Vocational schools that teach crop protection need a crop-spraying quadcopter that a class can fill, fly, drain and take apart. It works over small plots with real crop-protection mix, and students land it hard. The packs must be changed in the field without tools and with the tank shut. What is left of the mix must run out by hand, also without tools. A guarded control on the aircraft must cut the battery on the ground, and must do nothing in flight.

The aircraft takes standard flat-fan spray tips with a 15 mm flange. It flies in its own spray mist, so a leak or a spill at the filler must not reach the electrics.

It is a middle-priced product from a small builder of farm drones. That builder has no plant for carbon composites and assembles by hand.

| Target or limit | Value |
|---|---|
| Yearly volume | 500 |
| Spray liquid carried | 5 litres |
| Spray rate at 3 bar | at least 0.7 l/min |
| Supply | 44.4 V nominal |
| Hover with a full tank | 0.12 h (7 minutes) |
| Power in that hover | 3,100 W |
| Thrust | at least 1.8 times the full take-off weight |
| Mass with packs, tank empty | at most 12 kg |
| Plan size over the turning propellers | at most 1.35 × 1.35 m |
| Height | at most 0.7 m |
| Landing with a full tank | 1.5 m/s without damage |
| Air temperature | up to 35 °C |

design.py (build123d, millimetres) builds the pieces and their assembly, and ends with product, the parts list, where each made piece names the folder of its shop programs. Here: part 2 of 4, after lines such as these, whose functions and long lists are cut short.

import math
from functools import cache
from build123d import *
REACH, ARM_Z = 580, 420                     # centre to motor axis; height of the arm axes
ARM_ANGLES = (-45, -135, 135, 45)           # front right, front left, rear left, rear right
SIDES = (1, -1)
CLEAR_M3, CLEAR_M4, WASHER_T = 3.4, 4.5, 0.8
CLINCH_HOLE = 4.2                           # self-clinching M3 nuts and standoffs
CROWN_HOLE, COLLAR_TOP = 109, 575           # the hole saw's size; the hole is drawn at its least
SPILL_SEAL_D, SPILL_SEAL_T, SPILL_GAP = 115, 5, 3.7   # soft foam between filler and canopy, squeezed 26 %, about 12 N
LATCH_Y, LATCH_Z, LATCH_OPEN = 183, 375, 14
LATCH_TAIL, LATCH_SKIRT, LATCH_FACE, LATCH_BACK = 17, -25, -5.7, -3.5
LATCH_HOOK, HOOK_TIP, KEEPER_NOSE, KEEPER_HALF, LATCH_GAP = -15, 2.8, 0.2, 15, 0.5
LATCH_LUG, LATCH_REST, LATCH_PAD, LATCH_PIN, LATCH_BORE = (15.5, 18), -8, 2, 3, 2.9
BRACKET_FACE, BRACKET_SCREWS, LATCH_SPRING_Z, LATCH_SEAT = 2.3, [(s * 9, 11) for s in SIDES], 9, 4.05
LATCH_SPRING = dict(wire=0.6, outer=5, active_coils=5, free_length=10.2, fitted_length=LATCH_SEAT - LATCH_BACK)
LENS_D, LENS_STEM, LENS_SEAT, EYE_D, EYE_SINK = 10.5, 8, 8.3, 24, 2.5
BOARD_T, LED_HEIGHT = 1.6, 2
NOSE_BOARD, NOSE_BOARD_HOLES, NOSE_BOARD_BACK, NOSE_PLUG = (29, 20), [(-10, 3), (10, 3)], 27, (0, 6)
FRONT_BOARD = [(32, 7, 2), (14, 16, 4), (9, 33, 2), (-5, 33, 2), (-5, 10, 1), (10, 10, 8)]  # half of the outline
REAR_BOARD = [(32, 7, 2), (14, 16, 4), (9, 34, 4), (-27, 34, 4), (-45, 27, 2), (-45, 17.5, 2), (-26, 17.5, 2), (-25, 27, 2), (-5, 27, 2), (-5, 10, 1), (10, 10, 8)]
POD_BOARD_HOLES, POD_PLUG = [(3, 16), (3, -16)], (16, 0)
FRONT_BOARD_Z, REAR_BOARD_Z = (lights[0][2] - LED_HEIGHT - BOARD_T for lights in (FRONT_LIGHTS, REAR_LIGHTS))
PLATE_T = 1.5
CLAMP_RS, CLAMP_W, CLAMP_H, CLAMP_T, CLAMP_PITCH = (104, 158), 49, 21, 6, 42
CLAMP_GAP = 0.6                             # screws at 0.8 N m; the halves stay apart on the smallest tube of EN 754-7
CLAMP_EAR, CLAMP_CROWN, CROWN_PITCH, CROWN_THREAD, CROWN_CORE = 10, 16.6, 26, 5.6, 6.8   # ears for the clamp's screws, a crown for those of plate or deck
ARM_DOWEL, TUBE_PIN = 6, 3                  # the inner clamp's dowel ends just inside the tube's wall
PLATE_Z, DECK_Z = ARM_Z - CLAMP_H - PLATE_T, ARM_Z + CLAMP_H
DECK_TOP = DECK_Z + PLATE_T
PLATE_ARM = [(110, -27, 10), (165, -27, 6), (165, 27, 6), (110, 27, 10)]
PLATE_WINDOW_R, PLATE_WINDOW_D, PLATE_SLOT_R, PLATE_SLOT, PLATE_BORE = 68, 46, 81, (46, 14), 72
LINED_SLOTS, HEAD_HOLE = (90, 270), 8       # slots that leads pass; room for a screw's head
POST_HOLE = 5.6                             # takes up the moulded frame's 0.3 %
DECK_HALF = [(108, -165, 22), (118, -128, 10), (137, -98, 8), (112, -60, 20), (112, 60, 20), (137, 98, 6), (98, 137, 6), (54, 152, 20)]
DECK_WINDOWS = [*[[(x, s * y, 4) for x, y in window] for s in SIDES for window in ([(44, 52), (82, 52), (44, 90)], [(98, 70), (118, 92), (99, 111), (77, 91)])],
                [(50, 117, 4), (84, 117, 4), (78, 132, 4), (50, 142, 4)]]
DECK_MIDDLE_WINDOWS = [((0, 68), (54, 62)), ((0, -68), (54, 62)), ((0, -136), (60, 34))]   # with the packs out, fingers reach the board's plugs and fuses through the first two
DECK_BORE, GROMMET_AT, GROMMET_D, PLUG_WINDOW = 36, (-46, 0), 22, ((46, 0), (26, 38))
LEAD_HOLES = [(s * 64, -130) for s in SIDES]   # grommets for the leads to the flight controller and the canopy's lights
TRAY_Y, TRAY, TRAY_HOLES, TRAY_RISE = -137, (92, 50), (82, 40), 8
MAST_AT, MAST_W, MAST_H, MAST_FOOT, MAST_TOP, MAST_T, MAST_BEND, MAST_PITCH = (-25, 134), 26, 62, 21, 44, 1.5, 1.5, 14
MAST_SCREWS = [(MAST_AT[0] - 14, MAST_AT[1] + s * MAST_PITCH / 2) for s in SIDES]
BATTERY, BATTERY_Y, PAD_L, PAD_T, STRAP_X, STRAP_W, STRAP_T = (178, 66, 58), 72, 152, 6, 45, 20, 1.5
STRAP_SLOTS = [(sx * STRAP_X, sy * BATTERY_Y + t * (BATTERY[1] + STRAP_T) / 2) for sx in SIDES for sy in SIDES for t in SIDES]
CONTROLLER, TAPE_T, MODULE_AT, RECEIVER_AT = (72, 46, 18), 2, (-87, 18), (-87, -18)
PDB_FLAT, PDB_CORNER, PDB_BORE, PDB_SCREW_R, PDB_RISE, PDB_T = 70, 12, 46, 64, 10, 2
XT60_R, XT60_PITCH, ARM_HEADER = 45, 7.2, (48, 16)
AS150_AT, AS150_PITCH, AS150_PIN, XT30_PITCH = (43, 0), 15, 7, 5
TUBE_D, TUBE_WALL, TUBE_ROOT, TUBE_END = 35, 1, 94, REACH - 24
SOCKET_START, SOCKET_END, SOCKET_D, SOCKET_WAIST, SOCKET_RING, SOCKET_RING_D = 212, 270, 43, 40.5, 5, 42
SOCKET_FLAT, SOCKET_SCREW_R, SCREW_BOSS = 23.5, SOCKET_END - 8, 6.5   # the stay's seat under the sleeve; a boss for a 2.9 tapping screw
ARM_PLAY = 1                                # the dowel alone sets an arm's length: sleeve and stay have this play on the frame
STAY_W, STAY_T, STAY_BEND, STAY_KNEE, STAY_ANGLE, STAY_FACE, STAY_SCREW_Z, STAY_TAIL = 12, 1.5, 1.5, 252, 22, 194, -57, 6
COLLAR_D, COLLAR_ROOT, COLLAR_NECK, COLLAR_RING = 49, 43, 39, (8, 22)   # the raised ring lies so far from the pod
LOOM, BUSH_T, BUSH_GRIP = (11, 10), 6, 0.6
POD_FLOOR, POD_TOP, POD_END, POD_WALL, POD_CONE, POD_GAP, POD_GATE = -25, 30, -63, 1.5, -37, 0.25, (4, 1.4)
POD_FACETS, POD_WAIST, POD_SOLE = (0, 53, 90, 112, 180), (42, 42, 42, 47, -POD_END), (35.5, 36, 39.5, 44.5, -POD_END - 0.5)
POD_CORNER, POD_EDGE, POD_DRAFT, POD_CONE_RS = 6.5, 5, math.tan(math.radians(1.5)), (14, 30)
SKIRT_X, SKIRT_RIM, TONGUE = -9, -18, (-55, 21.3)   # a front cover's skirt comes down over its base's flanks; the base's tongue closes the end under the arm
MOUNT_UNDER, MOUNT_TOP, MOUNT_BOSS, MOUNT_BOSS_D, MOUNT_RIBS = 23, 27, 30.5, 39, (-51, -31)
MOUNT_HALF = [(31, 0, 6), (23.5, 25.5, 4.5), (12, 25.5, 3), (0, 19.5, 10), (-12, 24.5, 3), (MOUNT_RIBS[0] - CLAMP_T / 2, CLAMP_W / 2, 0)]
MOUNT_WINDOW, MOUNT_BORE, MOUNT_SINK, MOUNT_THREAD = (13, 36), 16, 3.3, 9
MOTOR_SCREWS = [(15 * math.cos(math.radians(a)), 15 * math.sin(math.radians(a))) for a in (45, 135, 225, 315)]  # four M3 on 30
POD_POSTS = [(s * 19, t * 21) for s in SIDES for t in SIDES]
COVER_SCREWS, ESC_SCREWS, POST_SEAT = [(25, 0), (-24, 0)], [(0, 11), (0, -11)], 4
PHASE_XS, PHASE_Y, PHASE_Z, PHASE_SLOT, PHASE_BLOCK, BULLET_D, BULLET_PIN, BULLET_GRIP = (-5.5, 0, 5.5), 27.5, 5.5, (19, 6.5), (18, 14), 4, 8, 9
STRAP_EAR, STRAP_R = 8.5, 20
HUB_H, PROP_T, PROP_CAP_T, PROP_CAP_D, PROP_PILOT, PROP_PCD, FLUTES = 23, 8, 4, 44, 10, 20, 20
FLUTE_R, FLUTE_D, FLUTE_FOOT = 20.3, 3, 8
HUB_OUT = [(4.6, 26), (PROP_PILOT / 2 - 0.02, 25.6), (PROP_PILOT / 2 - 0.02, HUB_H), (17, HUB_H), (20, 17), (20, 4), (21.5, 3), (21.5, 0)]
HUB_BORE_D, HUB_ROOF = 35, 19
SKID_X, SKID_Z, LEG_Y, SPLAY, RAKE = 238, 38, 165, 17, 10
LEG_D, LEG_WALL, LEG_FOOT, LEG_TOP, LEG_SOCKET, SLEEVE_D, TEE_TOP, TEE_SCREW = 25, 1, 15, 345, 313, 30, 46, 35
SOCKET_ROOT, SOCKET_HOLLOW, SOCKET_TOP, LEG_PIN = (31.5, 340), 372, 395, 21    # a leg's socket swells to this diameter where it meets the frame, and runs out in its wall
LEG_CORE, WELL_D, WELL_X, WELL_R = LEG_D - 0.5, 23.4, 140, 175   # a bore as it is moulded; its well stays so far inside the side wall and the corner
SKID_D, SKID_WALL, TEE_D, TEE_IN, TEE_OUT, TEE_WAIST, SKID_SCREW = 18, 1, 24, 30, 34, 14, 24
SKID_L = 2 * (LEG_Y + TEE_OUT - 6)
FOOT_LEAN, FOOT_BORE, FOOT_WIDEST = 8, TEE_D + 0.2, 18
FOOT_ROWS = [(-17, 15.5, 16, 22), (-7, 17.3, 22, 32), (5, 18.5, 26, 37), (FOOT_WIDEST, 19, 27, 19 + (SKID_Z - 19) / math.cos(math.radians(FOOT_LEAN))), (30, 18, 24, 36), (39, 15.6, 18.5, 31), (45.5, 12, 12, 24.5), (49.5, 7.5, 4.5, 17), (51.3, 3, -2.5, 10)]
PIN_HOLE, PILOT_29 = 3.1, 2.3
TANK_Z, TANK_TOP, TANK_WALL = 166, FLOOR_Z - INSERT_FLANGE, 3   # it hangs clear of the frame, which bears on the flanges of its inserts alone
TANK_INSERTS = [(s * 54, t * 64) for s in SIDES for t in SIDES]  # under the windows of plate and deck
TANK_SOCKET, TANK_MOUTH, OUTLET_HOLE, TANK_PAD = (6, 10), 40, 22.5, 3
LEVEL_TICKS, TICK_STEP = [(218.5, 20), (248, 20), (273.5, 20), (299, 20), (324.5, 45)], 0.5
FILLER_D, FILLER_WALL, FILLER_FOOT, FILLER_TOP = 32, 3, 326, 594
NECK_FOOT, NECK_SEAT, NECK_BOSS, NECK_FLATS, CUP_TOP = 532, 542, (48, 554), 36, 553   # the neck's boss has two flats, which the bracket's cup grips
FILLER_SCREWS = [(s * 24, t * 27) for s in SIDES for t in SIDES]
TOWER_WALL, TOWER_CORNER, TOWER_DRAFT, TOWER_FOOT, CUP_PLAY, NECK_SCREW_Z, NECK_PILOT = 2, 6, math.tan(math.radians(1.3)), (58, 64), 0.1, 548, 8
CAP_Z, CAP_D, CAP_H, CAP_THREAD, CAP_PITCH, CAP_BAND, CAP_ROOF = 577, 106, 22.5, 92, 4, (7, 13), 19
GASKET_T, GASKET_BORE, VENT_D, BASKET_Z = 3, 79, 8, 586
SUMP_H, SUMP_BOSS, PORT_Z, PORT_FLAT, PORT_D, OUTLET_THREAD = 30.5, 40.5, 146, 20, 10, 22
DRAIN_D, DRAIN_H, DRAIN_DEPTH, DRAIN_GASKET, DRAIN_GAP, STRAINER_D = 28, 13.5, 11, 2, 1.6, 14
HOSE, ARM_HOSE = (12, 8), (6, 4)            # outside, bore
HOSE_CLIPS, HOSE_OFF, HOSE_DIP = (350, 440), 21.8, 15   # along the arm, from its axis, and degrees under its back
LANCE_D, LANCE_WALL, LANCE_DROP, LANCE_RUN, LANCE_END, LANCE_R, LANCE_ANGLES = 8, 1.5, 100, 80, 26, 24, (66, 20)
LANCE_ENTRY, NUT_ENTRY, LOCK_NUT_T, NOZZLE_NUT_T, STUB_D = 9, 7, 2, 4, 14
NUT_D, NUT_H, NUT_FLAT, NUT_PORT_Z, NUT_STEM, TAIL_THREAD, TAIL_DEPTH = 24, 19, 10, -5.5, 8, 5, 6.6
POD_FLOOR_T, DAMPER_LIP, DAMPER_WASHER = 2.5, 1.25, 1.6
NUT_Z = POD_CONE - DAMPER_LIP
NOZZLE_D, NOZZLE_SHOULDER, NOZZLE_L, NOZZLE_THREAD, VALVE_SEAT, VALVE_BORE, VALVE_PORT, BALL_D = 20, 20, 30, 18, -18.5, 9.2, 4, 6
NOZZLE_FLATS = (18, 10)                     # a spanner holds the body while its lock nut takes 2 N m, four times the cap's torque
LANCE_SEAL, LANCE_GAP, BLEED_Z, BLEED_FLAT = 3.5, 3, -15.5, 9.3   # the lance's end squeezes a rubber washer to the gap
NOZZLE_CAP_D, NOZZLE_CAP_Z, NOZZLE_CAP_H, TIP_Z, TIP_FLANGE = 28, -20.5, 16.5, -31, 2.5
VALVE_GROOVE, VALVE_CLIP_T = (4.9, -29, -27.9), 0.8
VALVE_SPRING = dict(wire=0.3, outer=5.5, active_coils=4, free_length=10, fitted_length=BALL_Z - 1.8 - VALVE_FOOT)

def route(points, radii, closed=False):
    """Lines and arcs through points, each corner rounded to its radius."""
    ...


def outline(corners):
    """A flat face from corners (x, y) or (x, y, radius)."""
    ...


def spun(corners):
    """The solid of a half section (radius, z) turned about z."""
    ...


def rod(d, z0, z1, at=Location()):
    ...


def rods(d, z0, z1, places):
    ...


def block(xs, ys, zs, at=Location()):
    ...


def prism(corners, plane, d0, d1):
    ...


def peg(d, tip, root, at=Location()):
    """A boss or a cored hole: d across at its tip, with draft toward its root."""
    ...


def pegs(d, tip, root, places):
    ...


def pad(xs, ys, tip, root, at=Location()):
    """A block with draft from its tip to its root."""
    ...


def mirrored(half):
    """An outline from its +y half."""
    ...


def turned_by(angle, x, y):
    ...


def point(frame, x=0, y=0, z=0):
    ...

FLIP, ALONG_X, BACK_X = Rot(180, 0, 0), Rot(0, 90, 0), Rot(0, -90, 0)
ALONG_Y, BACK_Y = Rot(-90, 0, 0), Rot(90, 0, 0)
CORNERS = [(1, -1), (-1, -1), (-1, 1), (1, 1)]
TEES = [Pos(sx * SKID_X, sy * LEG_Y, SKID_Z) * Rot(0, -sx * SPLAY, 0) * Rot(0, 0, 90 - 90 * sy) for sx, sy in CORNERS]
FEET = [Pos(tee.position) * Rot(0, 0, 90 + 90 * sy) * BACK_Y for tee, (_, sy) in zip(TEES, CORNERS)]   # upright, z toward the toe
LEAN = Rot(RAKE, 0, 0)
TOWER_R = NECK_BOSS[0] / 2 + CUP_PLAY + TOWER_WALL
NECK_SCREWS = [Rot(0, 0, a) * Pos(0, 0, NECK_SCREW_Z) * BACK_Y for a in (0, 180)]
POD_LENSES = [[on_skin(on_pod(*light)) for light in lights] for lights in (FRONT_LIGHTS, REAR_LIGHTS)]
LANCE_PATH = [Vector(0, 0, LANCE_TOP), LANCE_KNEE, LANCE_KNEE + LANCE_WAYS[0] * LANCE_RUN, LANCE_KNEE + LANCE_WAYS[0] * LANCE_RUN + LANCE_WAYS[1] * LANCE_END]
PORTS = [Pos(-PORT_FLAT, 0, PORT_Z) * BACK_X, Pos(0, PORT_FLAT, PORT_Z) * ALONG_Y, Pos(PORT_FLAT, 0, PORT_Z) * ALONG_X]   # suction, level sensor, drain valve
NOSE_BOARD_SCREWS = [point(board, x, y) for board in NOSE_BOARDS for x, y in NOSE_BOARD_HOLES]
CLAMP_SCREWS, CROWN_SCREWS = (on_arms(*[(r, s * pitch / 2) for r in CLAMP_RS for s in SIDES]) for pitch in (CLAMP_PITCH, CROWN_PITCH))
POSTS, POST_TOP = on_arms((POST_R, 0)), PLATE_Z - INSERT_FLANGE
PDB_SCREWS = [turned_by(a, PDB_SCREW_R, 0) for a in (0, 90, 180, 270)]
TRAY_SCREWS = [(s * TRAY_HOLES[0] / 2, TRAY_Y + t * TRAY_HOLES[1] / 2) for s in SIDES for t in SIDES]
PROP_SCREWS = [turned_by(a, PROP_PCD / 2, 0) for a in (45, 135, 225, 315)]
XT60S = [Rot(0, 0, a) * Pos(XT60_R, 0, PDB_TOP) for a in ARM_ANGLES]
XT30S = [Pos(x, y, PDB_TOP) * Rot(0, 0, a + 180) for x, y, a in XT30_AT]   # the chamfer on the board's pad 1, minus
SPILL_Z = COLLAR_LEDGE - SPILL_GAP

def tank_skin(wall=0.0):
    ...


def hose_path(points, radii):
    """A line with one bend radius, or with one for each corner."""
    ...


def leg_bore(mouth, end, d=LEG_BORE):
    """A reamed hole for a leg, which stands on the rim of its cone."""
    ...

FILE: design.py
def make_latch():
    turn = math.radians(LATCH_OPEN)
    tail = (LATCH_PAD - LATCH_TAIL * math.sin(turn)) / math.cos(turn)
    section = [(LATCH_FACE, LATCH_TAIL, 1.5), (tail, LATCH_TAIL), (tail, LATCH_TAIL - 1.5), (LATCH_BACK, LATCH_TAIL - 1.5), (LATCH_BACK, LATCH_REST - 0.5),
               (-0.5, -12), (-0.5, LATCH_HOOK), (HOOK_TIP, LATCH_HOOK), (HOOK_TIP, LATCH_HOOK - 0.8), (-0.8, LATCH_SKIRT), (-3, LATCH_SKIRT, 1.2), (LATCH_FACE, LATCH_REST - 1, 30)]
    # the cheeks stay behind the hook's ramp, and clear of the frame's shoulder as the canopy comes down
    cheek = [(-4.5, LATCH_TAIL - 2), (tail - 0.3, LATCH_TAIL - 2), (3.1, 0, 8), (-1.5, -13), (-4.5, -9)]
    with BuildPart() as part:
        with BuildSketch(Plane.YZ):
            add(outline(section))
        extrude(amount=40, both=True)
        add([prism(cheek, Plane.YZ, s * (LATCH_LUG[1] + 0.3), s * 25) for s in SIDES])
        with BuildSketch(Plane.XZ):
            add(outline([(39, LATCH_TAIL + 1), (-39, LATCH_TAIL + 1), (-33, LATCH_SKIRT + 0.5, 7), (33, LATCH_SKIRT + 0.5, 7)]))
        extrude(amount=10, both=True, mode=Mode.INTERSECT)
        add(rod(3, LATCH_BACK - 0.5, LATCH_BACK + 4, Pos(0, 0, LATCH_SPRING_Z) * ALONG_Y))  # peg in the spring
        add(rod(LATCH_BORE, -26, 26, ALONG_X), mode=Mode.SUBTRACT)
    return part.part


def level_tick(z, length):
    """A ledge on the tank's tail wall, its lower edge at the level."""
    y = tank_skin().find_intersection_points(Axis((0, 200, z + 1.5), (0, -1, 0)))[0][0].Y
    return block((-length / 2, length / 2), (y - 1, y + TICK_STEP), (z, z + 3))


def tank_form():
    """The outside of the tank as it leaves the mould, with its ticks and blind sockets for its inserts."""
    return tank_skin().fuse(*[level_tick(*tick) for tick in LEVEL_TICKS]).cut(*rods(TANK_SOCKET[0], TANK_TOP - TANK_SOCKET[1], TANK_TOP + 1, TANK_INSERTS))


def make_tank():
    r, foot = TANK_SOCKET[0] / 2 + TANK_WALL, TANK_TOP - TANK_SOCKET[1] - TANK_WALL
    boss = spun([(0, foot), (r, foot, TANK_WALL), (r, TANK_TOP), (0, TANK_TOP)])
    with BuildPart() as part:
        add(tank_form(), clean=False)
        add(tank_skin(TANK_WALL).cut(*[Pos(x, y) * boss for x, y in TANK_INSERTS]), mode=Mode.SUBTRACT, clean=False)
        add([rod(TANK_MOUTH, TANK_TOP - 5, TANK_TOP + 1), rod(OUTLET_HOLE, TANK_Z - 1, TANK_Z + 5)], mode=Mode.SUBTRACT, clean=False)
    return part.part


# ---------------------------------------------------------------- pod shells
def pod_block(rows, wall, edge_at):
    """A pod's faceted body between two rows of (z, facet distances), so far inside its skin, rounded at its corners and at the end edge_at (0 below, -1 above)."""
    def corners(distances):
        lines = [(math.radians(a), r - wall) for a, r in zip(POD_FACETS, distances)]
        return mirrored([((r * math.sin(b) - s * math.sin(a)) / math.sin(b - a), (s * math.cos(a) - r * math.cos(b)) / math.sin(b - a)) for (a, r), (b, s) in zip(lines, lines[1:])])

    with BuildPart() as part:
        add(Solid.make_loft([Wire.make_polygon([(x, y, z) for x, y in corners(distances)]) for z, distances in rows], ruled=True))
        fillet(part.edges().group_by(Axis.Z)[1], POD_CORNER - wall)
        fillet(part.faces().sort_by(Axis.Z)[edge_at].edges(), POD_EDGE - wall)
    return part.part


@cache
def cover_skin(wall=0.0):
    """The cover's body, carried on past its rim."""
    return pod_block([(z, [r - POD_DRAFT * z for r in POD_WAIST]) for z in (POD_FLOOR - 2, POD_TOP - wall)], wall, -1)


@cache
def base_skin(wall=0.0):
    """The base's body with its cone, carried on past its rim."""
    (r0, r1), lift = POD_CONE_RS, 1.3 * wall
    slope, floor = (r1 - r0) / (POD_FLOOR - POD_CONE), POD_CONE + POD_FLOOR_T * bool(wall)
    cone = spun([(0, floor), (r0 + slope * (floor - POD_CONE - lift), floor, 2), (r1 + slope * (wall - lift + 0.5), POD_FLOOR + wall + 0.5), (0, POD_FLOOR + wall + 0.5)])
    return pod_block([(z, [r + (s - r) * z / POD_FLOOR for r, s in zip(POD_WAIST, POD_SOLE)]) for z in (POD_FLOOR + wall, 2)], wall, 0).fuse(cone)


def arm_mouth():
    return rod(COLLAR_NECK + 0.4, -90, TONGUE[0], ALONG_X)


def tongue(gap):
    """Its sides lean over 3 degrees, as the mould's halves shut on them."""
    half = TONGUE[1] + gap
    return prism([(half, gap), (-half, gap), (-half - 3.5, -60), (half + 3.5, -60)], Plane.YZ, -90, TONGUE[0] + 5)


def under_cover(front):
    """All that lies under a cover's rim."""
    skirt = [(SKIRT_X - POD_GAP, POD_GAP, 4), (SKIRT_X - POD_GAP - 1.5, POD_FLOOR), (-30, POD_FLOOR, 60), (-90, SKIRT_RIM + 1)] if front else [(-90, POD_GAP)]
    return prism([(70, -60), (70, POD_GAP), *skirt, (-90, -60)], Plane.XZ, -70, 70).fuse(arm_mouth(), *[tongue(POD_GAP)] * front)


def over_base(front):
    """All that lies over a base's rim; at the front, the room of the cover's skirt too."""
    zone = block((-90, 70), (-70, 70), (0, 60))
    if front:
        skirt = [(SKIRT_X + 5, 1), (SKIRT_X + 5, 0), (SKIRT_X, 0, 4), (SKIRT_X - 1.1, SKIRT_RIM), (TONGUE[0] + 1, SKIRT_RIM), (TONGUE[0], POD_FLOOR), (-90, POD_FLOOR), (-90, 1)]
        zone = zone.fuse(prism(skirt, Plane.XZ, -70, 70) - tongue(0))
    return zone.fuse(arm_mouth())


def cover_holes():
    """For the mount's boss, the cover's screws and the motor's leads."""
    return [rod(MOUNT_BOSS_D + 0.5, MOUNT_TOP - 1, POD_TOP + 1), *[Pos(x, y, POD_TOP) * countersink(3) for x, y in COVER_SCREWS],
            prism([(i * PHASE_SLOT[0] / 2, PHASE_Y + k * PHASE_SLOT[1] / 2, 3) for i, k in CORNERS], Plane.XY, MOUNT_TOP - 1, POD_TOP + 1)]


def pod_cover(front):
    with BuildPart() as part:
        add(cover_skin())
        add([cover_skin(POD_WALL), under_cover(front)], mode=Mode.SUBTRACT)
        add([rod(MOUNT_BOSS_D + 4, MOUNT_TOP, POD_TOP - 0.5), *rods(10, MOUNT_TOP, POD_TOP - 0.5, COVER_SCREWS)])
        add(cover_holes(), mode=Mode.SUBTRACT)
    return part.part


def make_front_pod_cover():
    return pod_cover(True)


def make_rear_pod_cover():
    return pod_cover(False)


def base_bores():
    """From below, the ways to the screws in a base's posts."""
    return pegs(6, MOUNT_UNDER - POST_SEAT, POD_CONE, POD_POSTS)


def pod_base_blank(front):
    """A base as it leaves the mould."""
    inner, board_z = POD_CONE + POD_FLOOR_T, FRONT_BOARD_Z if front else REAR_BOARD_Z
    with BuildPart() as part:
        add(base_skin())
        add([base_skin(POD_WALL), over_base(front)], mode=Mode.SUBTRACT)
        add(block((POD_WAIST[0] - 1, POD_WAIST[0]), (-POD_GATE[0] / 2, POD_GATE[0] / 2), (-POD_GATE[1], 0)))  # a land for the gate
        # posts to the motor mount and bosses for the light board
        add([post & base_skin(0.5).fuse(block((-30, 30), (-30, 30), (0, 30))) for post in pegs(8.6, MOUNT_UNDER, POD_CONE, POD_POSTS) + pegs(4.2, board_z, POD_CONE, POD_BOARD_HOLES)])
        if front:   # prongs that clock the lance nut by its flat
            add([pad((-NUT_FLAT - 2.4, -NUT_FLAT - 0.4), (s * 4.8, s * 7.2), NUT_Z - 4, POD_CONE + 1.5) for s in SIDES])
        else:       # a rim that holds the stub's nut
            add(hexagon(19.8, inner - 0.5, inner + 2.8) - hexagon(17.4, inner - 1, inner + 3))
        add(base_bores() + rods(CLEAR_M3, 10, 25, POD_POSTS) + rods(1.7, board_z - 7, 0, POD_BOARD_HOLES) + rods(2.5, -40, -28, [(-15, 0)]) + [rod(STUB_D + 0.4, -40, -30)], mode=Mode.SUBTRACT)
    return part.part


def pod_base(front):
    with BuildPart() as part:
        add(pod_base_blank(front))
        add([rod(LENS_SEAT, -3, 1, seat) for seat in POD_LENSES[not front]], mode=Mode.SUBTRACT)
    return part.part


def make_front_pod_base():
    return pod_base(True)


def make_rear_pod_base():
    return pod_base(False)


def countersink(d):
    """The hole of an ISO 10642 screw, from its face down."""
    return spun([(0, 0.5), (1.12 * d, 0.5), (1.12 * d, 0), (CLEAR_M3 / 2, CLEAR_M3 / 2 - 1.12 * d), (CLEAR_M3 / 2, -8), (0, -8)])


# ---------------------------------------------------------------- plates and brackets
def make_lower_plate():
    with BuildPart() as part:
        with BuildSketch():
            add(outline([(*turned_by(a, r, v), radius) for a in sorted(ARM_ANGLES) for r, v, radius in PLATE_ARM]))
            Circle(PLATE_BORE / 2, mode=Mode.SUBTRACT)
            with PolarLocations(PLATE_WINDOW_R, 4, start_angle=45):
                Circle(PLATE_WINDOW_D / 2, mode=Mode.SUBTRACT)
            with PolarLocations(PLATE_SLOT_R, 4):
                SlotOverall(*PLATE_SLOT, rotation=90, mode=Mode.SUBTRACT)
            with Locations(CROWN_SCREWS):
                Circle(CLEAR_M3 / 2, mode=Mode.SUBTRACT)
            with Locations(POSTS):
                Circle(POST_HOLE / 2, mode=Mode.SUBTRACT)
            with Locations(PDB_SCREWS):
                Circle(CLINCH_HOLE / 2, mode=Mode.SUBTRACT)
        extrude(amount=PLATE_T)
    return part.part


def make_deck():
    with BuildPart() as part:
        with BuildSketch():
            add(outline(DECK_HALF + [(-x, y, r) for x, y, r in DECK_HALF[::-1]]))
            add([outline([(s * x, y, r) for x, y, r in window]) for window in DECK_WINDOWS for s in SIDES], mode=Mode.SUBTRACT)
            for place, size in DECK_MIDDLE_WINDOWS + [PLUG_WINDOW]:
                with Locations(place):
                    RectangleRounded(*size, 6, mode=Mode.SUBTRACT)
            Circle(DECK_BORE / 2, mode=Mode.SUBTRACT)
            with Locations([GROMMET_AT, *LEAD_HOLES]):
                Circle(GROMMET_D / 2, mode=Mode.SUBTRACT)
            with Locations(STRAP_SLOTS):
                SlotOverall(STRAP_W + 4, 3.5, mode=Mode.SUBTRACT)
            with Locations(CROWN_SCREWS):
                Circle(CLEAR_M3 / 2, mode=Mode.SUBTRACT)
            with Locations(FILLER_SCREWS + MAST_SCREWS + TRAY_SCREWS + [p[:2] for p in NOSE_BOARD_SCREWS[4:]]):
                Circle(CLINCH_HOLE / 2, mode=Mode.SUBTRACT)
        extrude(amount=PLATE_T)
    return part.part


def make_controller_tray():
    with BuildPart() as part:
        with BuildSketch():
            RectangleRounded(*TRAY, 5)
            RectangleRounded(48, 24, 5, mode=Mode.SUBTRACT)
            with GridLocations(*TRAY_HOLES, 2, 2):
                Circle(CLEAR_M3 / 2, mode=Mode.SUBTRACT)
        extrude(amount=PLATE_T)
    return part.part


def make_controller_pad():
    """Foam that keeps rotor vibration from the gyroscopes."""
    with BuildPart() as part:
        with BuildSketch():
            RectangleRounded(CONTROLLER[0] - 4, CONTROLLER[1] - 4, 3)
            RectangleRounded(48, 24, 5, mode=Mode.SUBTRACT)
        extrude(amount=TAPE_T)
    return part.part


def make_battery_pad():
    """Foam under the soft pack; the heads of the deck's screws lie sunk in its holes."""
    with BuildPart() as part:
        with BuildSketch():
            RectangleRounded(PAD_L, BATTERY[1] - 4, 4)
            RectangleRounded(DECK_MIDDLE_WINDOWS[0][1][0], BATTERY[1] - 18, 6, mode=Mode.SUBTRACT)
            with Locations([(x, y - BATTERY_Y) for x, y in CROWN_SCREWS if abs(x) < PAD_L / 2]):
                Circle(HEAD_HOLE / 2, mode=Mode.SUBTRACT)
        extrude(amount=PAD_T)
    return part.part


def strip(corners, width, t, bend):
    """A bent strip whose middle runs through corners (x, z)."""
    path = Wire(route([(x, 0, z) for x, z in corners], [bend + t / 2] * len(corners)))
    return Solid.sweep(Face.make_rect(width, t, Plane(path @ 0, x_dir=(0, 1, 0), z_dir=path % 0)), path)


MAST_LINE = [(-MAST_FOOT, MAST_T / 2), (0, MAST_T / 2), (0, MAST_H - MAST_T / 2), (MAST_TOP, MAST_H - MAST_T / 2)]
MAST_HOLES = [(x - MAST_AT[0], y - MAST_AT[1]) for x, y in MAST_SCREWS]
STAY_MIDDLE, STAY_HEEL = -SOCKET_FLAT - STAY_T / 2, STAY_FACE + STAY_T / 2
STAY_LINE = [(SOCKET_END - 2, STAY_MIDDLE), (STAY_KNEE, STAY_MIDDLE),
             (STAY_HEEL, STAY_MIDDLE - (STAY_KNEE - STAY_HEEL) * math.tan(math.radians(STAY_ANGLE))), (STAY_HEEL, STAY_SCREW_Z - STAY_TAIL)]


def make_aerial_bracket():
    with BuildPart() as part:
        add(strip(MAST_LINE, MAST_W, MAST_T, MAST_BEND))
        add(rods(CLEAR_M3, -1, 3, MAST_HOLES), mode=Mode.SUBTRACT)
    return part.part

# ---------------------------------------------------------------- arms
def make_arm_stay():
    with BuildPart() as part:
        add(strip(STAY_LINE, STAY_W, STAY_T, STAY_BEND))
        add(rod(CLEAR_M3, STAY_FACE - 1, STAY_FACE + 3, Pos(0, 0, STAY_SCREW_Z) * ALONG_X), mode=Mode.SUBTRACT)
        with BuildSketch(Plane.XY.offset(STAY_MIDDLE)), Locations((SOCKET_SCREW_R, 0)):
            SlotCenterToCenter(2 * ARM_PLAY, CLEAR_M3)
        extrude(amount=STAY_T, both=True, mode=Mode.SUBTRACT)
    return part.part


def clamp_half(root=1.6):
    """Half of an arm clamp, its y away from the split."""
    with BuildSketch() as sketch:
        half = [(CLAMP_W / 2, CLAMP_GAP / 2, 0), (CLAMP_W / 2, CLAMP_EAR, 0.5), (CLAMP_CROWN, CLAMP_EAR, root), (CLAMP_CROWN, CLAMP_H, 0.5)]
        add(outline(half + [(-x, y, r) for x, y, r in half[::-1]]))
        Circle(TUBE_D / 2, mode=Mode.SUBTRACT)
    return sketch.sketch


def clamp_holes(ear_d):
    """Through the ears, and the two blind threads in the crown."""
    ears, crowns = ([Pos(s * pitch / 2, 0) * ALONG_Y for s in SIDES] for pitch in (CLAMP_PITCH, CROWN_PITCH))
    return [*[rod(ear_d, 0, CLAMP_EAR + 1, at) for at in ears],
            *[at * spun([(0, CLAMP_H), (1.5, CLAMP_H), (1.5, CLAMP_H - CROWN_THREAD), (1.25, CLAMP_H - CROWN_THREAD), (1.25, CLAMP_H - CROWN_CORE), (0, CLAMP_H - CROWN_CORE - 0.75)]) for at in crowns]]


def make_clamp_cap():
    with BuildPart() as part:
        extrude(clamp_half(), amount=CLAMP_T / 2, both=True)
        add([*clamp_holes(3.2), rod(TUBE_PIN, 0, CLAMP_H + 1, ALONG_Y)], mode=Mode.SUBTRACT)
    return part.part


def make_clamp_saddle():
    with BuildPart() as part:
        extrude(clamp_half(), amount=CLAMP_T / 2, both=True)
        add(clamp_holes(3), mode=Mode.SUBTRACT)
    return part.part


STRAP_FLANK = [(17.5, STRAP_EAR), (10.5, STRAP_R)]


def strap_outline(root=1.6):
    with BuildSketch() as sketch:
        half = [(CLAMP_W / 2, CLAMP_GAP / 2, 0), (CLAMP_W / 2, STRAP_EAR, 1), (*STRAP_FLANK[0], root), (*STRAP_FLANK[1], 16)]
        add(outline(half + [(-x, y, r) for x, y, r in half[::-1]]))
        Circle(TUBE_D / 2, mode=Mode.SUBTRACT)
    return sketch.sketch


def make_motor_strap():
    with BuildPart() as part:
        extrude(strap_outline(), amount=CLAMP_T / 2, both=True)
        add([rod(3.2, 0, STRAP_EAR + 1, Pos(s * CLAMP_PITCH / 2, 0) * ALONG_Y) for s in SIDES], mode=Mode.SUBTRACT)
    return part.part


def tube(d, wall, length):
    with BuildPart() as part:
        with BuildSketch():
            Circle(d / 2)
            Circle(d / 2 - wall, mode=Mode.SUBTRACT)
        extrude(amount=length)
    return part.part


# along the tube, side (1 is below), diameter: the clamp's dowel, socket screw, the mount's dowel
TUBE_HOLES = [(CLAMP_RS[0] - TUBE_ROOT, -1, TUBE_PIN + 0.1), (SOCKET_SCREW_R - TUBE_ROOT, 1, PIN_HOLE), (REACH + MOUNT_RIBS[0] - TUBE_ROOT, -1, TUBE_PIN + 0.1)]


def make_arm_tube():
    with BuildPart() as part:
        add(tube(TUBE_D, TUBE_WALL, TUBE_END - TUBE_ROOT))
        add([rod(d, 0, side * TUBE_D, Pos(0, 0, z) * ALONG_X) for z, side, d in TUBE_HOLES], mode=Mode.SUBTRACT)
    return part.part


def make_loom_bush():
    """Closed-cell foam, a little too large for the tube and too small for the sleeve; it stretches over the plugs."""
    return tube(TUBE_D - 2 * TUBE_WALL + BUSH_GRIP, (TUBE_D - 2 * TUBE_WALL - LOOM[0]) / 2 + BUSH_GRIP, BUSH_T)


SOCKET_L, TUBE_BORE, SOCKET_SEAT = SOCKET_END - SOCKET_START, TUBE_D + 0.25, 13   # slides over drawn tube
SOCKET_OUT = [(SOCKET_D / 2 - 0.5, 0), (SOCKET_D / 2, 0.5), (SOCKET_D / 2, 14, 100), (SOCKET_WAIST / 2, SOCKET_L - SOCKET_RING), (SOCKET_RING_D / 2, SOCKET_L - SOCKET_RING + 0.5),
              (SOCKET_RING_D / 2, SOCKET_L, 1)]
SOCKET_IN = [(SOCKET_D / 2 - 1.8, 0), (TUBE_BORE / 2 + 1, SOCKET_L - SOCKET_SEAT - 2), (TUBE_BORE / 2 + 0.15, SOCKET_L - SOCKET_SEAT), (TUBE_BORE / 2, SOCKET_L - 0.6), (TUBE_BORE / 2 + 0.6, SOCKET_L)]


def make_arm_socket():
    """The sleeve at an arm's root: it stands in the frame's barrel, and the stay's screw pins it to the tube."""
    boss = Pos(0, 0, SOCKET_SCREW_R - SOCKET_START) * ALONG_X
    with BuildPart() as part:
        with BuildSketch(Plane.XZ):
            add(outline(SOCKET_OUT + SOCKET_IN[::-1]))
        revolve(axis=Axis.Z)
        add(peg(SCREW_BOSS + 0.5, SOCKET_FLAT, SOCKET_WAIST / 2 - 1.5, boss))
        add(rod(PILOT_29, 0, 30, boss), mode=Mode.SUBTRACT)
    return part.part


COLLAR_GROOVE, COLLAR_L = (-0.2, POD_WALL + 1.2), COLLAR_RING[1]
COLLAR_OUT = [(COLLAR_ROOT / 2 - 0.5, COLLAR_GROOVE[1] + 2), (COLLAR_ROOT / 2 - 0.5, COLLAR_GROOVE[1]), (COLLAR_NECK / 2, COLLAR_GROOVE[1]), (COLLAR_NECK / 2, COLLAR_GROOVE[0]),
              (COLLAR_ROOT / 2, COLLAR_GROOVE[0]), (COLLAR_ROOT / 2, -COLLAR_RING[0]), (COLLAR_D / 2, -COLLAR_RING[0]), (COLLAR_D / 2, 1.2 - COLLAR_L), (COLLAR_D / 2 - 1.2, -COLLAR_L)]
COLLAR_BORE = TUBE_D + 0.3


def make_pod_collar():
    with BuildPart() as part:
        with BuildSketch(Plane.XZ):
            add(outline([(COLLAR_BORE / 2, COLLAR_OUT[0][1]), *COLLAR_OUT, (COLLAR_BORE / 2, -COLLAR_L)]))
        revolve(axis=Axis.Z)
    return part.part


def make_hose_clip():
    """A saddle bonded to the back of an arm, with a ring that the hose snaps into."""
    seat, r = TUBE_D / 2 + 0.05, ARM_HOSE[0] / 2
    with BuildPart() as part:
        with BuildSketch(Plane.YZ):
            Circle(seat + 1.2)
            add(outline([(0, 0), (24, -10), (24, 10)]), mode=Mode.INTERSECT)
            with Locations((HOSE_OFF, 0)):
                Circle(r + 1.2)
                Circle(r - 0.1, mode=Mode.SUBTRACT)
                Rectangle(2 * r, 2 * r - 1.4, align=(Align.MIN, Align.CENTER), mode=Mode.SUBTRACT)
            Circle(seat, mode=Mode.SUBTRACT)
        extrude(amount=6, both=True)
    return part.part


def mount_outline():
    return outline(MOUNT_HALF + [(x, -y, r) for x, y, r in MOUNT_HALF[:0:-1]])


STRAP_SCREWS = [(x, s * CLAMP_PITCH / 2) for x in MOUNT_RIBS for s in SIDES]


def make_motor_mount():
    with BuildPart() as part:
        with BuildSketch(Plane.XY.offset(MOUNT_UNDER)):
            add(mount_outline())
            with Locations((sum(MOUNT_RIBS) / 2, 0)):
                SlotOverall(MOUNT_WINDOW[1], MOUNT_WINDOW[0], rotation=90, mode=Mode.SUBTRACT)
        extrude(amount=MOUNT_TOP - MOUNT_UNDER)
        add([rod(MOUNT_BOSS_D, MOUNT_TOP, MOUNT_BOSS)]
            + [block((x - CLAMP_T / 2, x + CLAMP_T / 2), (-CLAMP_W / 2, CLAMP_W / 2), (CLAMP_GAP / 2, MOUNT_UNDER)) for x in MOUNT_RIBS])
        add([rod(TUBE_D, -60, -20, ALONG_X), rod(MOUNT_BORE, 20, 35), rod(TUBE_PIN, 10, 35, Pos(MOUNT_RIBS[0], 0))], mode=Mode.SUBTRACT)
        add(rods(CLEAR_M3, 20, 35, MOTOR_SCREWS) + rods(3, 20, 35, POD_POSTS + COVER_SCREWS + ESC_SCREWS) + rods(2.5, 0, MOUNT_THREAD + 3, STRAP_SCREWS), mode=Mode.SUBTRACT)
        add(rods(6, 20, MOUNT_UNDER + MOUNT_SINK, MOTOR_SCREWS) + rods(3, 0, CLAMP_GAP / 2 + MOUNT_THREAD, STRAP_SCREWS), mode=Mode.SUBTRACT)
    return part.part


def make_propeller_hub():
    with BuildPart() as part:
        with BuildSketch(Plane.XZ):
            add(outline([(0, HUB_OUT[0][1]), *HUB_OUT, (HUB_BORE_D / 2 + 0.4, 0), (HUB_BORE_D / 2, 0.4), (HUB_BORE_D / 2, HUB_ROOF), (0, HUB_ROOF)]))
        revolve(axis=Axis.Z)
        with BuildSketch(Plane.XY.offset(FLUTE_FOOT)):
            with PolarLocations(FLUTE_R, FLUTES):
                Circle(FLUTE_D / 2)
            with Locations(PROP_SCREWS):
                Circle(3.2 / 2)
        extrude(amount=HUB_H, mode=Mode.SUBTRACT)
    return part.part


PROP_CAP_OUT = [(PROP_CAP_D / 2 - 6, PROP_CAP_T), (PROP_CAP_D / 2, 2), (PROP_CAP_D / 2, 0)]


def make_propeller_cap():
    with BuildPart() as part:
        with BuildSketch(Plane.XZ):
            add(outline([(0, PROP_CAP_T), *PROP_CAP_OUT, (0, 0)]))
        revolve(axis=Axis.Z)
        add([Pos(x, y, PROP_CAP_T) * countersink(3) for x, y in PROP_SCREWS], mode=Mode.SUBTRACT)
    return part.part


LENS_OUT = [(0, 2.6), (LENS_D / 2, 2.6, 2), (LENS_D / 2, 0), (LENS_STEM / 2, 0), (LENS_STEM / 2, -3), (0, -3)]


def make_lens():
    with BuildPart() as part:
        with BuildSketch(Plane.XZ):
            add(outline(LENS_OUT))
        revolve(axis=Axis.Z)
    return part.part


STUB_THREAD, STUB_RELIEF, STUB_BORE, DIPOLE_L = 8.5, (6.2, 2), (5, -27), 30
STUB_OUT = [(0, -45), (3.2, -45, 2), (8, -8), (11, -2), (11, 0)]


def make_aerial_stub():
    with BuildPart() as part:
        with BuildSketch(Plane.XZ):
            add(outline([*STUB_OUT, (STUB_RELIEF[0], 0), STUB_RELIEF, (STUB_D / 2, STUB_RELIEF[1]), (STUB_D / 2, STUB_THREAD - 0.7), (STUB_D / 2 - 0.7, STUB_THREAD),
                         (STUB_BORE[0] / 2, STUB_THREAD), (STUB_BORE[0] / 2, STUB_BORE[1]), (0, STUB_BORE[1] - 0.3 * STUB_BORE[0])]))
        revolve(axis=Axis.Z)
    return part.part


# ---------------------------------------------------------------- landing gear
def make_leg():
    with BuildPart() as part:
        add(tube(LEG_D, LEG_WALL, LEG_TOP - LEG_FOOT))
        add(rod(PIN_HOLE, 0, LEG_D, Pos(0, 0, TEE_SCREW - LEG_FOOT) * BACK_Y), mode=Mode.SUBTRACT)
    return part.part


def make_skid():
    with BuildPart() as part:
        add(tube(SKID_D, SKID_WALL, SKID_L))
        add([rod(PIN_HOLE, 0, SKID_D, Pos(0, 0, SKID_L / 2 + s * (LEG_Y - SKID_SCREW)) * ALONG_Y) for s in SIDES], mode=Mode.SUBTRACT)
    return part.part


TEE_PADS = (LEG_D / 2 + 6, SKID_D / 2 + 6)   # the screws cut their thread here, and their tips pin the tubes


TEE_SLEEVE = [(0, -2), (10.5, -2), (SLEEVE_D / 2, 12, 15), (SLEEVE_D / 2, TEE_TOP, 1), (0, TEE_TOP)]
TEE_SCREWS = [LEAN * Pos(0, 0, TEE_SCREW) * BACK_Y, Pos(0, -SKID_SCREW) * FLIP]


def tee_cores():
    """The two halves of the skid's bore, and what two upright pins can hollow of the leg's: one through its mouth, one through the tee's underside."""
    core, low = LEAN * leg_bore(TEE_TOP + 5, LEG_FOOT, LEG_CORE).fuse(rod(SKID_D - 1, 0, LEG_FOOT)), TEE_D / 2 + 1
    return [*[peg(SKID_D + 0.1, -TEE_WAIST, end, ALONG_Y) for end in (-TEE_IN - 1, TEE_OUT + 1)],
            core & peg(LEG_PIN + 2, 0, TEE_TOP + 10, Pos(point(LEAN, z=TEE_TOP)[:2])),
            core.fuse(block((-low, low), (-low, low), (-2 * low, LEG_FOOT), LEAN)) & peg(SKID_D - 1.5, TEE_TOP - 10, -low, Pos(0, 0.5))]


def skid_tee_blank():
    with BuildPart() as part:
        add(ALONG_Y * spun([(0, -TEE_IN), (TEE_D / 2, -TEE_IN, 1), (TEE_D / 2, TEE_OUT, 1), (0, TEE_OUT)]))
        add(LEAN * spun(TEE_SLEEVE))
        add([rod(SCREW_BOSS, 0, height, at) for height, at in zip(TEE_PADS, TEE_SCREWS)])  # screw pads
        add(tee_cores(), mode=Mode.SUBTRACT)
    return part.part


def make_skid_tee():
    with BuildPart() as part:
        add(skid_tee_blank())
        add([LEAN * leg_bore(TEE_TOP, LEG_FOOT), *[rod(PILOT_29, 0, 20, at) for at in TEE_SCREWS]], mode=Mode.SUBTRACT)
    return part.part


@cache
def foot_skin():
    """A rounded boot along the skid, its sole outward of its crown."""
    def section(half, above, below):
        top, bottom = above - half, half - below
        return Wire([Edge.make_three_point_arc((half, top), (0, above), (-half, top)), Edge.make_line((-half, top), (-half, bottom)),
                     Edge.make_three_point_arc((-half, bottom), (0, -below), (half, bottom)), Edge.make_line((half, bottom), (half, top))])

    return Solid.make_loft([Pos(0, 0, z) * Rot(0, 0, FOOT_LEAN) * section(*row) for z, *row in FOOT_ROWS])


def foot_room():
    """What a boot leaves free for its tee: the bore, the sleeve, and the way in for the sleeve."""
    tee = FEET[0].inverse() * TEES[0]
    way_in = prism([(5, 6), (-40, 4), (-40, 60), (-5, 60)], Plane.YZ, -30, 30)
    sleeve = [(0, 0), (11, 0), (SLEEVE_D / 2 + 0.2, 10), (SLEEVE_D / 2 + 0.2, TEE_TOP), (0, TEE_TOP)]
    return peg(FOOT_BORE, TEE_OUT, FOOT_ROWS[0][0] - 5).fuse(tee * way_in, tee * LEAN * spun(sleeve), tee * prism([(x, z) for x, z in sleeve[1:4]] + [(-x, z) for x, z in sleeve[3:0:-1]], Plane.XZ, 0, 40))


def make_right_foot():
    """At the front right and the rear left. Skinned EVA foam of 150 kg a cubic metre, 0.38 MPa at half its height: 26 mm of it lie under the tee."""
    with BuildPart() as part:
        add(foot_skin())
        add(foot_room(), mode=Mode.SUBTRACT, clean=False)
    return part.part


def make_left_foot():
    return mirror(make_right_foot(), Plane.YZ)


# ---------------------------------------------------------------- filler and outlet
NECK_THREAD_Z, FILLER_FLANGE, NECK_SKIRT, NECK_R = CAP_Z + CAP_BAND[0], 2.5, CROWN_HOLE / 2 - 1, 43
THROAT_R, THROAT_Z, SPILL_FLANGE = FILLER_D / 2 - FILLER_WALL, NECK_BOSS[1], (SPILL_SEAL_D / 2 + 1, SPILL_Z - 1.6)
NECK_BELOW = [(FILLER_D / 2, NECK_FOOT), (FILLER_D / 2, NECK_SEAT), (NECK_BOSS[0] / 2, NECK_SEAT), (NECK_BOSS[0] / 2, NECK_BOSS[1]), (37, SPILL_FLANGE[1]), SPILL_FLANGE]
NECK_ABOVE = [(CAP_THREAD / 2 - 1.5, FILLER_TOP), (CAP_THREAD / 2, FILLER_TOP - 1.5), (CAP_THREAD / 2, 573), (NECK_SKIRT, SPILL_Z + 2.3), (NECK_SKIRT, SPILL_Z), (SPILL_FLANGE[0], SPILL_Z)]
NECK_IN = [(40.5, FILLER_TOP), (40.5, BASKET_Z), (39, BASKET_Z), (39, 574.5), (THROAT_R, THROAT_Z), (THROAT_R, NECK_FOOT)]


def make_filler_neck():
    """Its spigot has the pipe's diameter and wall, and is butt-fused to it; the weld's bead is left off."""
    with BuildPart() as part:
        with BuildSketch(Plane.XZ):
            add(outline([*NECK_BELOW, *NECK_ABOVE[::-1], *NECK_IN]))
            add(outline([(NECK_R, NECK_ABOVE[2][1]), (50, NECK_ABOVE[2][1]), (50, NECK_THREAD_Z), (NECK_R, NECK_THREAD_Z)]), mode=Mode.SUBTRACT)
        revolve(axis=Axis.Z)
        add(rod(NECK_BOSS[0] + 8, NECK_SEAT, NECK_BOSS[1]) - block((-NECK_FLATS / 2, NECK_FLATS / 2), (-30, 30), (NECK_SEAT, NECK_BOSS[1])), mode=Mode.SUBTRACT)
        add([rod(PILOT_29, NECK_BOSS[0] / 2 - NECK_PILOT, NECK_BOSS[0], at) for at in NECK_SCREWS], mode=Mode.SUBTRACT)
    return part.part


def make_filler_pipe():
    return tube(FILLER_D, FILLER_WALL, NECK_FOOT - FILLER_FOOT)


def tower(wall, z0, z1):
    """The filler bracket's body, round with two flats, so far inside its skin."""
    r0, r1 = (TOWER_R - wall + TOWER_DRAFT * (CUP_TOP - z) for z in (z0, z1))
    flat = (NECK_BOSS[0] - NECK_FLATS) / 2
    with BuildPart() as part:
        add(spun([(0, z0), (r0, z0), (r1, z1), (0, z1)]))
        add(prism([(r0 - flat, z0), (r1 - flat, z1), (flat - r1, z1), (flat - r0, z0)], Plane.XZ, -40, 40), mode=Mode.INTERSECT)
        fillet(part.edges().sort_by(SortBy.LENGTH)[-4:], TOWER_CORNER - wall)
        if wall:
            fillet(part.edges().group_by(Axis.Z)[-1], wall / 2)
    return part.part


def tower_cup():
    """The seat of the neck's boss, and the way through it, with room for the weld's bead."""
    flat = NECK_FLATS / 2 + CUP_PLAY
    return (peg(NECK_BOSS[0] + 2 * CUP_PLAY, NECK_SEAT, CUP_TOP) & pad((-flat, flat), (-30, 30), NECK_SEAT, CUP_TOP)).fuse(rod(FILLER_D + 3.5, NECK_FOOT, CUP_TOP))


def filler_bracket_blank():
    with BuildPart() as part:
        with BuildSketch(Plane.XY.offset(DECK_TOP)):
            RectangleRounded(*TOWER_FOOT, 5)
            with Locations(FILLER_SCREWS):
                Circle(CLEAR_M3 / 2, mode=Mode.SUBTRACT)
        extrude(amount=FILLER_FLANGE)
        add(tower(0, DECK_TOP, CUP_TOP))
        fillet(part.faces().filter_by(Plane.XY).sort_by(Axis.Z)[1].inner_wires().sort_by(SortBy.LENGTH)[-1].edges(), TOWER_WALL / 2)
        add([tower(TOWER_WALL, DECK_Z, NECK_SEAT - TOWER_WALL), tower_cup()], mode=Mode.SUBTRACT)
    return part.part


def make_filler_bracket():
    """A tower on the deck. The neck stands in its cup, held by two screws; its flats take the cap's torque, and pipe and weld take none."""
    with BuildPart() as part:
        add(filler_bracket_blank())
        add([rod(CLEAR_M3, 0, 30, at) for at in NECK_SCREWS], mode=Mode.SUBTRACT)
    return part.part


def make_spill_seal():
    """Soft closed-cell EPDM foam, 10 kPa at a quarter's squeeze, stretched round the neck's skirt: it keeps what is spilt at the filler from the battery and avionics."""
    # it is placed at its free thickness, half of its squeeze in each face
    with BuildPart() as part:
        with BuildSketch():
            Circle(SPILL_SEAL_D / 2)
            Circle(NECK_SKIRT - 0.5, mode=Mode.SUBTRACT)
        extrude(amount=SPILL_SEAL_T)
    return part.part


CAP_OUT = [(30, CAP_H), (31.5, CAP_H - 0.8), (CAP_D / 2, CAP_H - 1.5, 2.5), (CAP_D / 2, 1), (CAP_D / 2 - 1, 0)]
CAP_MOUTH, CAP_RELIEF = 99, CAP_THREAD + 1


def make_filler_cap():
    with BuildPart() as part:
        with BuildSketch(Plane.XZ):
            add(outline([(VENT_D / 2, CAP_H), *CAP_OUT, (CAP_MOUTH / 2, 0), (CAP_MOUTH / 2, CAP_BAND[0]), (CAP_THREAD / 2, CAP_BAND[0]), (CAP_THREAD / 2, CAP_BAND[1]),
                         (CAP_RELIEF / 2, CAP_BAND[1]), (CAP_RELIEF / 2, CAP_ROOF), (VENT_D / 2, CAP_ROOF)]))
        revolve(axis=Axis.Z)
    return part.part


def make_cap_gasket():
    """Closed-cell EPDM foam, 60 kPa at a third's squeeze: 65 N on the neck's rim, which is 1.7 N m at the cap."""
    with BuildPart() as part:
        with BuildSketch():
            Circle(CAP_RELIEF / 2 + 0.1)
            Circle(GASKET_BORE / 2, mode=Mode.SUBTRACT)
        extrude(amount=GASKET_T)
    return part.part


OUTLET_STEM, OUTLET_RELIEF, OUTLET_KEY, OUTLET_SEAT = -TANK_WALL - 11, (9.8, -2, -4.65), 12, (STRAINER_D + 0.2, -TANK_WALL - 6.7)
OUTLET_TOP = [(15, 2.5), (17, 1.2), (17, 0)]
OUTLET_SLOT = 4                             # slots through the rim, down to the tank's floor, let the last of the mix out


def make_tank_outlet():  # a 12 mm hex key, put up through the open sump, holds it while the sump is tightened
    r = OUTLET_THREAD / 2
    with BuildPart() as part:
        with BuildSketch(Plane.XZ):
            add(outline([(0, OUTLET_TOP[0][1]), *OUTLET_TOP, (r, 0), (r, OUTLET_RELIEF[1]), OUTLET_RELIEF[:2], OUTLET_RELIEF[::2], (r, OUTLET_RELIEF[2]),
                         (r, OUTLET_STEM + 1), (r - 1, OUTLET_STEM), (OUTLET_SEAT[0] / 2, OUTLET_STEM), (OUTLET_SEAT[0] / 2, OUTLET_SEAT[1]), (0, OUTLET_SEAT[1])]))
        revolve(axis=Axis.Z)
        with BuildSketch():
            RegularPolygon(OUTLET_KEY / 2, 6, major_radius=False)
        extrude(amount=20, both=True, mode=Mode.SUBTRACT)
        half = OUTLET_SLOT / 2
        add([block((-20, 20), (-half, half), (0, 5)), block((-half, half), (-20, 20), (0, 5))], mode=Mode.SUBTRACT)
    return part.part


SUMP_OUT, SUMP_RELIEF = [(22, -SUMP_H, 3), (22, -8), (24, -6), (28, -5, 2), (28, 0)], (9.8, -SUMP_H - 2.65)
# the thread is tapped two pitches past the outlet's end
SUMP_SEAL, SUMP_THREAD, SUMP_CORE, SUMP_BORE, PORT_PAD = (30, -1.9), -14.4, (20.5, -27), 15, 17


def make_sump():
    r, core = OUTLET_THREAD / 2, SUMP_CORE[0] / 2
    with BuildPart() as part:
        with BuildSketch(Plane.XZ):
            add(outline([(SUMP_BORE / 2, -SUMP_BOSS), (r - 1, -SUMP_BOSS), (r, 1 - SUMP_BOSS), (r, SUMP_RELIEF[1]), SUMP_RELIEF, (SUMP_RELIEF[0], -SUMP_H), *SUMP_OUT,
                         (SUMP_SEAL[0] / 2, 0), (SUMP_SEAL[0] / 2, SUMP_SEAL[1]), (r, SUMP_SEAL[1]), (r, SUMP_THREAD), (core, SUMP_THREAD), (core, SUMP_CORE[1]), (SUMP_BORE / 2, SUMP_CORE[1])]))
        revolve(axis=Axis.Z)
        for port in PORTS:
            at = Pos(0, 0, -TANK_Z) * port
            add([rod(PORT_PAD + 1, 0, 8, at), rod(PORT_D, -14, 1, at)], mode=Mode.SUBTRACT)
    return part.part


DRAIN_OUT = [(DRAIN_D / 2 - 0.5, 0), (DRAIN_D / 2, -0.5), (DRAIN_D / 2, -DRAIN_H, 3), (8, -DRAIN_H)]
DRAIN_RELIEF = (OUTLET_THREAD / 2 + 0.3, 3.15 - DRAIN_DEPTH, -DRAIN_DEPTH)


def make_drain_cap():
    """Screwed off by hand once the valve has emptied the tank, it brings the strainer with it."""
    r, (relief, z0, z1) = OUTLET_THREAD / 2, DRAIN_RELIEF
    with BuildPart() as part:
        with BuildSketch(Plane.XZ):
            add(outline([(r, 0), *DRAIN_OUT, (0, -DRAIN_H), (0, z1), (relief, z1), (relief, z0), (r, z0)]))
        revolve(axis=Axis.Z)
    return part.part


# ---------------------------------------------------------------- lances and nozzles
def pipe(points, radii, d, bore):
    path = hose_path(points, radii)
    with BuildPart() as part:
        with BuildSketch(Plane(path @ 0, z_dir=path % 0)):
            Circle(d / 2)
            Circle(bore / 2, mode=Mode.SUBTRACT)
        sweep(path=path)
    return part.part


def make_lance():
    return pipe(LANCE_PATH, LANCE_R, LANCE_D, LANCE_D - 2 * LANCE_WALL)


NUT_OUT = [(NUT_D / 2 - 0.5, 0), (NUT_D / 2, -0.5), (NUT_D / 2, 1.5 - NUT_H), (NUT_D / 2 - 1.5, -NUT_H)]
# both ends of a lance screw into threads that are tapped two pitches past them
TAP_PAST, LANCE_CORE = 1.8, 7.2
NUT_THREAD, NUT_SEAT, NUT_WAY = NUT_ENTRY + TAP_PAST - NUT_H, NUT_ENTRY + LANCE_GAP - NUT_H, -3.5
NUT_CLIP_Z = POD_FLOOR_T + 2 * DAMPER_LIP + DAMPER_WASHER
NUT_GROOVE, NUT_TOP = (3, NUT_CLIP_Z, NUT_CLIP_Z + 0.8), NUT_CLIP_Z + 3.4
NUT_PIN = [(NUT_STEM / 2 - 0.6, NUT_TOP), (NUT_STEM / 2, NUT_TOP - 0.6), (NUT_STEM / 2, 0)]


def make_lance_nut():
    """The hose's tail screws into its side and the lance into its foot; a solid pin hangs it in the pod's damper."""
    groove, z0, z1 = NUT_GROOVE
    with BuildPart() as part:
        with BuildSketch(Plane.XZ):
            add(outline([(0, NUT_TOP), *NUT_PIN[:2], (NUT_STEM / 2, z1), (groove, z1), (groove, z0), (NUT_STEM / 2, z0), NUT_PIN[2], *NUT_OUT, (LANCE_D / 2, -NUT_H),
                         (LANCE_D / 2, NUT_THREAD), (LANCE_CORE / 2, NUT_THREAD), (LANCE_CORE / 2, NUT_SEAT), (VALVE_PORT / 2, NUT_SEAT), (VALVE_PORT / 2, NUT_WAY), (0, NUT_WAY + 0.3 * VALVE_PORT)]))
        revolve(axis=Axis.Z)
        at = Pos(0, 0, NUT_PORT_Z) * BACK_X
        add([block((-NUT_D, -NUT_FLAT), (-10, 10), (-NUT_H, 0)), rod(TAIL_THREAD, NUT_FLAT - TAIL_DEPTH, NUT_D, at), rod(4.2, 0.6, NUT_D, at)], mode=Mode.SUBTRACT)
    return part.part


NOZZLE_OUT = [(7, 0), (NOZZLE_D / 2, -4), (NOZZLE_D / 2, -NOZZLE_SHOULDER)]
NOZZLE_RELIEF, NOZZLE_TAP, NOZZLE_CORE = (7.8, -NOZZLE_SHOULDER - 2.65), -LANCE_ENTRY - TAP_PAST, (LANCE_CORE, -LANCE_ENTRY - LANCE_GAP)


def make_nozzle_body():
    r, core = NOZZLE_THREAD / 2, NOZZLE_CORE[0] / 2
    with BuildPart() as part:
        with BuildSketch(Plane.XZ):
            add(outline([*NOZZLE_OUT, (NOZZLE_RELIEF[0], -NOZZLE_SHOULDER), NOZZLE_RELIEF, (r, NOZZLE_RELIEF[1]), (r, 1 - NOZZLE_L), (r - 1, -NOZZLE_L),
                         (VALVE_BORE / 2, -NOZZLE_L), (VALVE_BORE / 2, VALVE_SEAT), (VALVE_PORT / 2, VALVE_SEAT), (VALVE_PORT / 2, NOZZLE_CORE[1]),
                         (core, NOZZLE_CORE[1]), (core, NOZZLE_TAP), (LANCE_D / 2, NOZZLE_TAP), (LANCE_D / 2, 0)]))
        revolve(axis=Axis.Z)
        at = Pos(0, 0, BLEED_Z) * BACK_X
        add([rod(2 * VALVE_GROOVE[0], *VALVE_GROOVE[1:]), rod(10, BLEED_FLAT, 12, at), rod(3, 0, 12, at),
             *[block((-10, 10), (s * NOZZLE_FLATS[0] / 2, s * NOZZLE_D), (-NOZZLE_FLATS[1], 0)) for s in SIDES]], mode=Mode.SUBTRACT)
    return part.part


NOZZLE_CAP_OUT = [(11, 0), (NOZZLE_CAP_D / 2, -3), (NOZZLE_CAP_D / 2, 4 - NOZZLE_CAP_H), (10, -NOZZLE_CAP_H)]
TIP_SEAT, TIP_HOLE = TIP_Z - TIP_FLANGE - NOZZLE_CAP_Z, 12.6
NOZZLE_CAP_RELIEF = (NOZZLE_THREAD / 2 + 0.2, TIP_SEAT + 2.65, TIP_SEAT)   # the thread runs out in it, past the body's end


def make_nozzle_cap():
    r, (relief, z0, z1) = NOZZLE_THREAD / 2, NOZZLE_CAP_RELIEF
    with BuildPart() as part:
        with BuildSketch(Plane.XZ):
            add(outline([(r, 0), *NOZZLE_CAP_OUT, (TIP_HOLE / 2, -NOZZLE_CAP_H), (TIP_HOLE / 2, z1), (relief, z1), (relief, z0), (r, z0)]))
        revolve(axis=Axis.Z)
    return part.part


def make_latch_spring():
    return tube(LATCH_SPRING["outer"], LATCH_SPRING["wire"], LATCH_SPRING["fitted_length"])


def make_valve_spring():
    return tube(VALVE_SPRING["outer"], VALVE_SPRING["wire"], VALVE_SPRING["fitted_length"])


# ---------------------------------------------------------------- circuit boards
def board(corners, *holes, t=BOARD_T):
    with BuildPart() as part:
        with BuildSketch():
            add(outline(corners))
            for places, d in holes:
                with Locations(places):
                    Circle(d / 2, mode=Mode.SUBTRACT)
        extrude(amount=t)
    return part.part


PDB_OUTLINE = [(*turned_by(a, PDB_FLAT, s * PDB_CORNER), 4) for a in (0, 90, 180, 270) for s in (-1, 1)]
NOSE_OUTLINE = [(sx * NOSE_BOARD[0] / 2, sy * NOSE_BOARD[1] / 2, 2) for sx, sy in CORNERS]


def make_distribution_board():
    pins = [point(at, y=s * XT60_PITCH / 2)[:2] for at in XT60S for s in SIDES] + [point(at, s * XT30_PITCH / 2)[:2] for at in XT30S for s in SIDES]
    return board(PDB_OUTLINE, (PDB_SCREWS, 3.2), ([(0, 0)], PDB_BORE), (pins, 2.7), ([(AS150_AT[0], s * AS150_PITCH / 2) for s in SIDES], AS150_PIN), t=PDB_T)


def make_nose_light_board():
    return board(NOSE_OUTLINE, (NOSE_BOARD_HOLES, 3.2))

def make_front_light_board():
    return board(mirrored(FRONT_BOARD), (POD_BOARD_HOLES, 2.7))


def make_rear_light_board():
    return board(mirrored(REAR_BOARD), (POD_BOARD_HOLES, 2.7))


# ---------------------------------------------------------------- bought: rotor motor, its inside
TEETH, POLES, BEARING_ZS, STACK = 24, 28, (33, 53), (41, 56)
MAGNET_R, MAGNET_T = 29, 1.5                # the magnets lie in a steel ring, which fills the rest of the bell
# vanes under the bell's top draw air in at its rim and through the stator, and throw it out of slots in the seam under its shoulder
FAN_VANES, FAN_Z, FAN_RS, FAN_T, FAN_SLOT = 12, 59.5, (19, 32.5), 1, (13, 1.5)
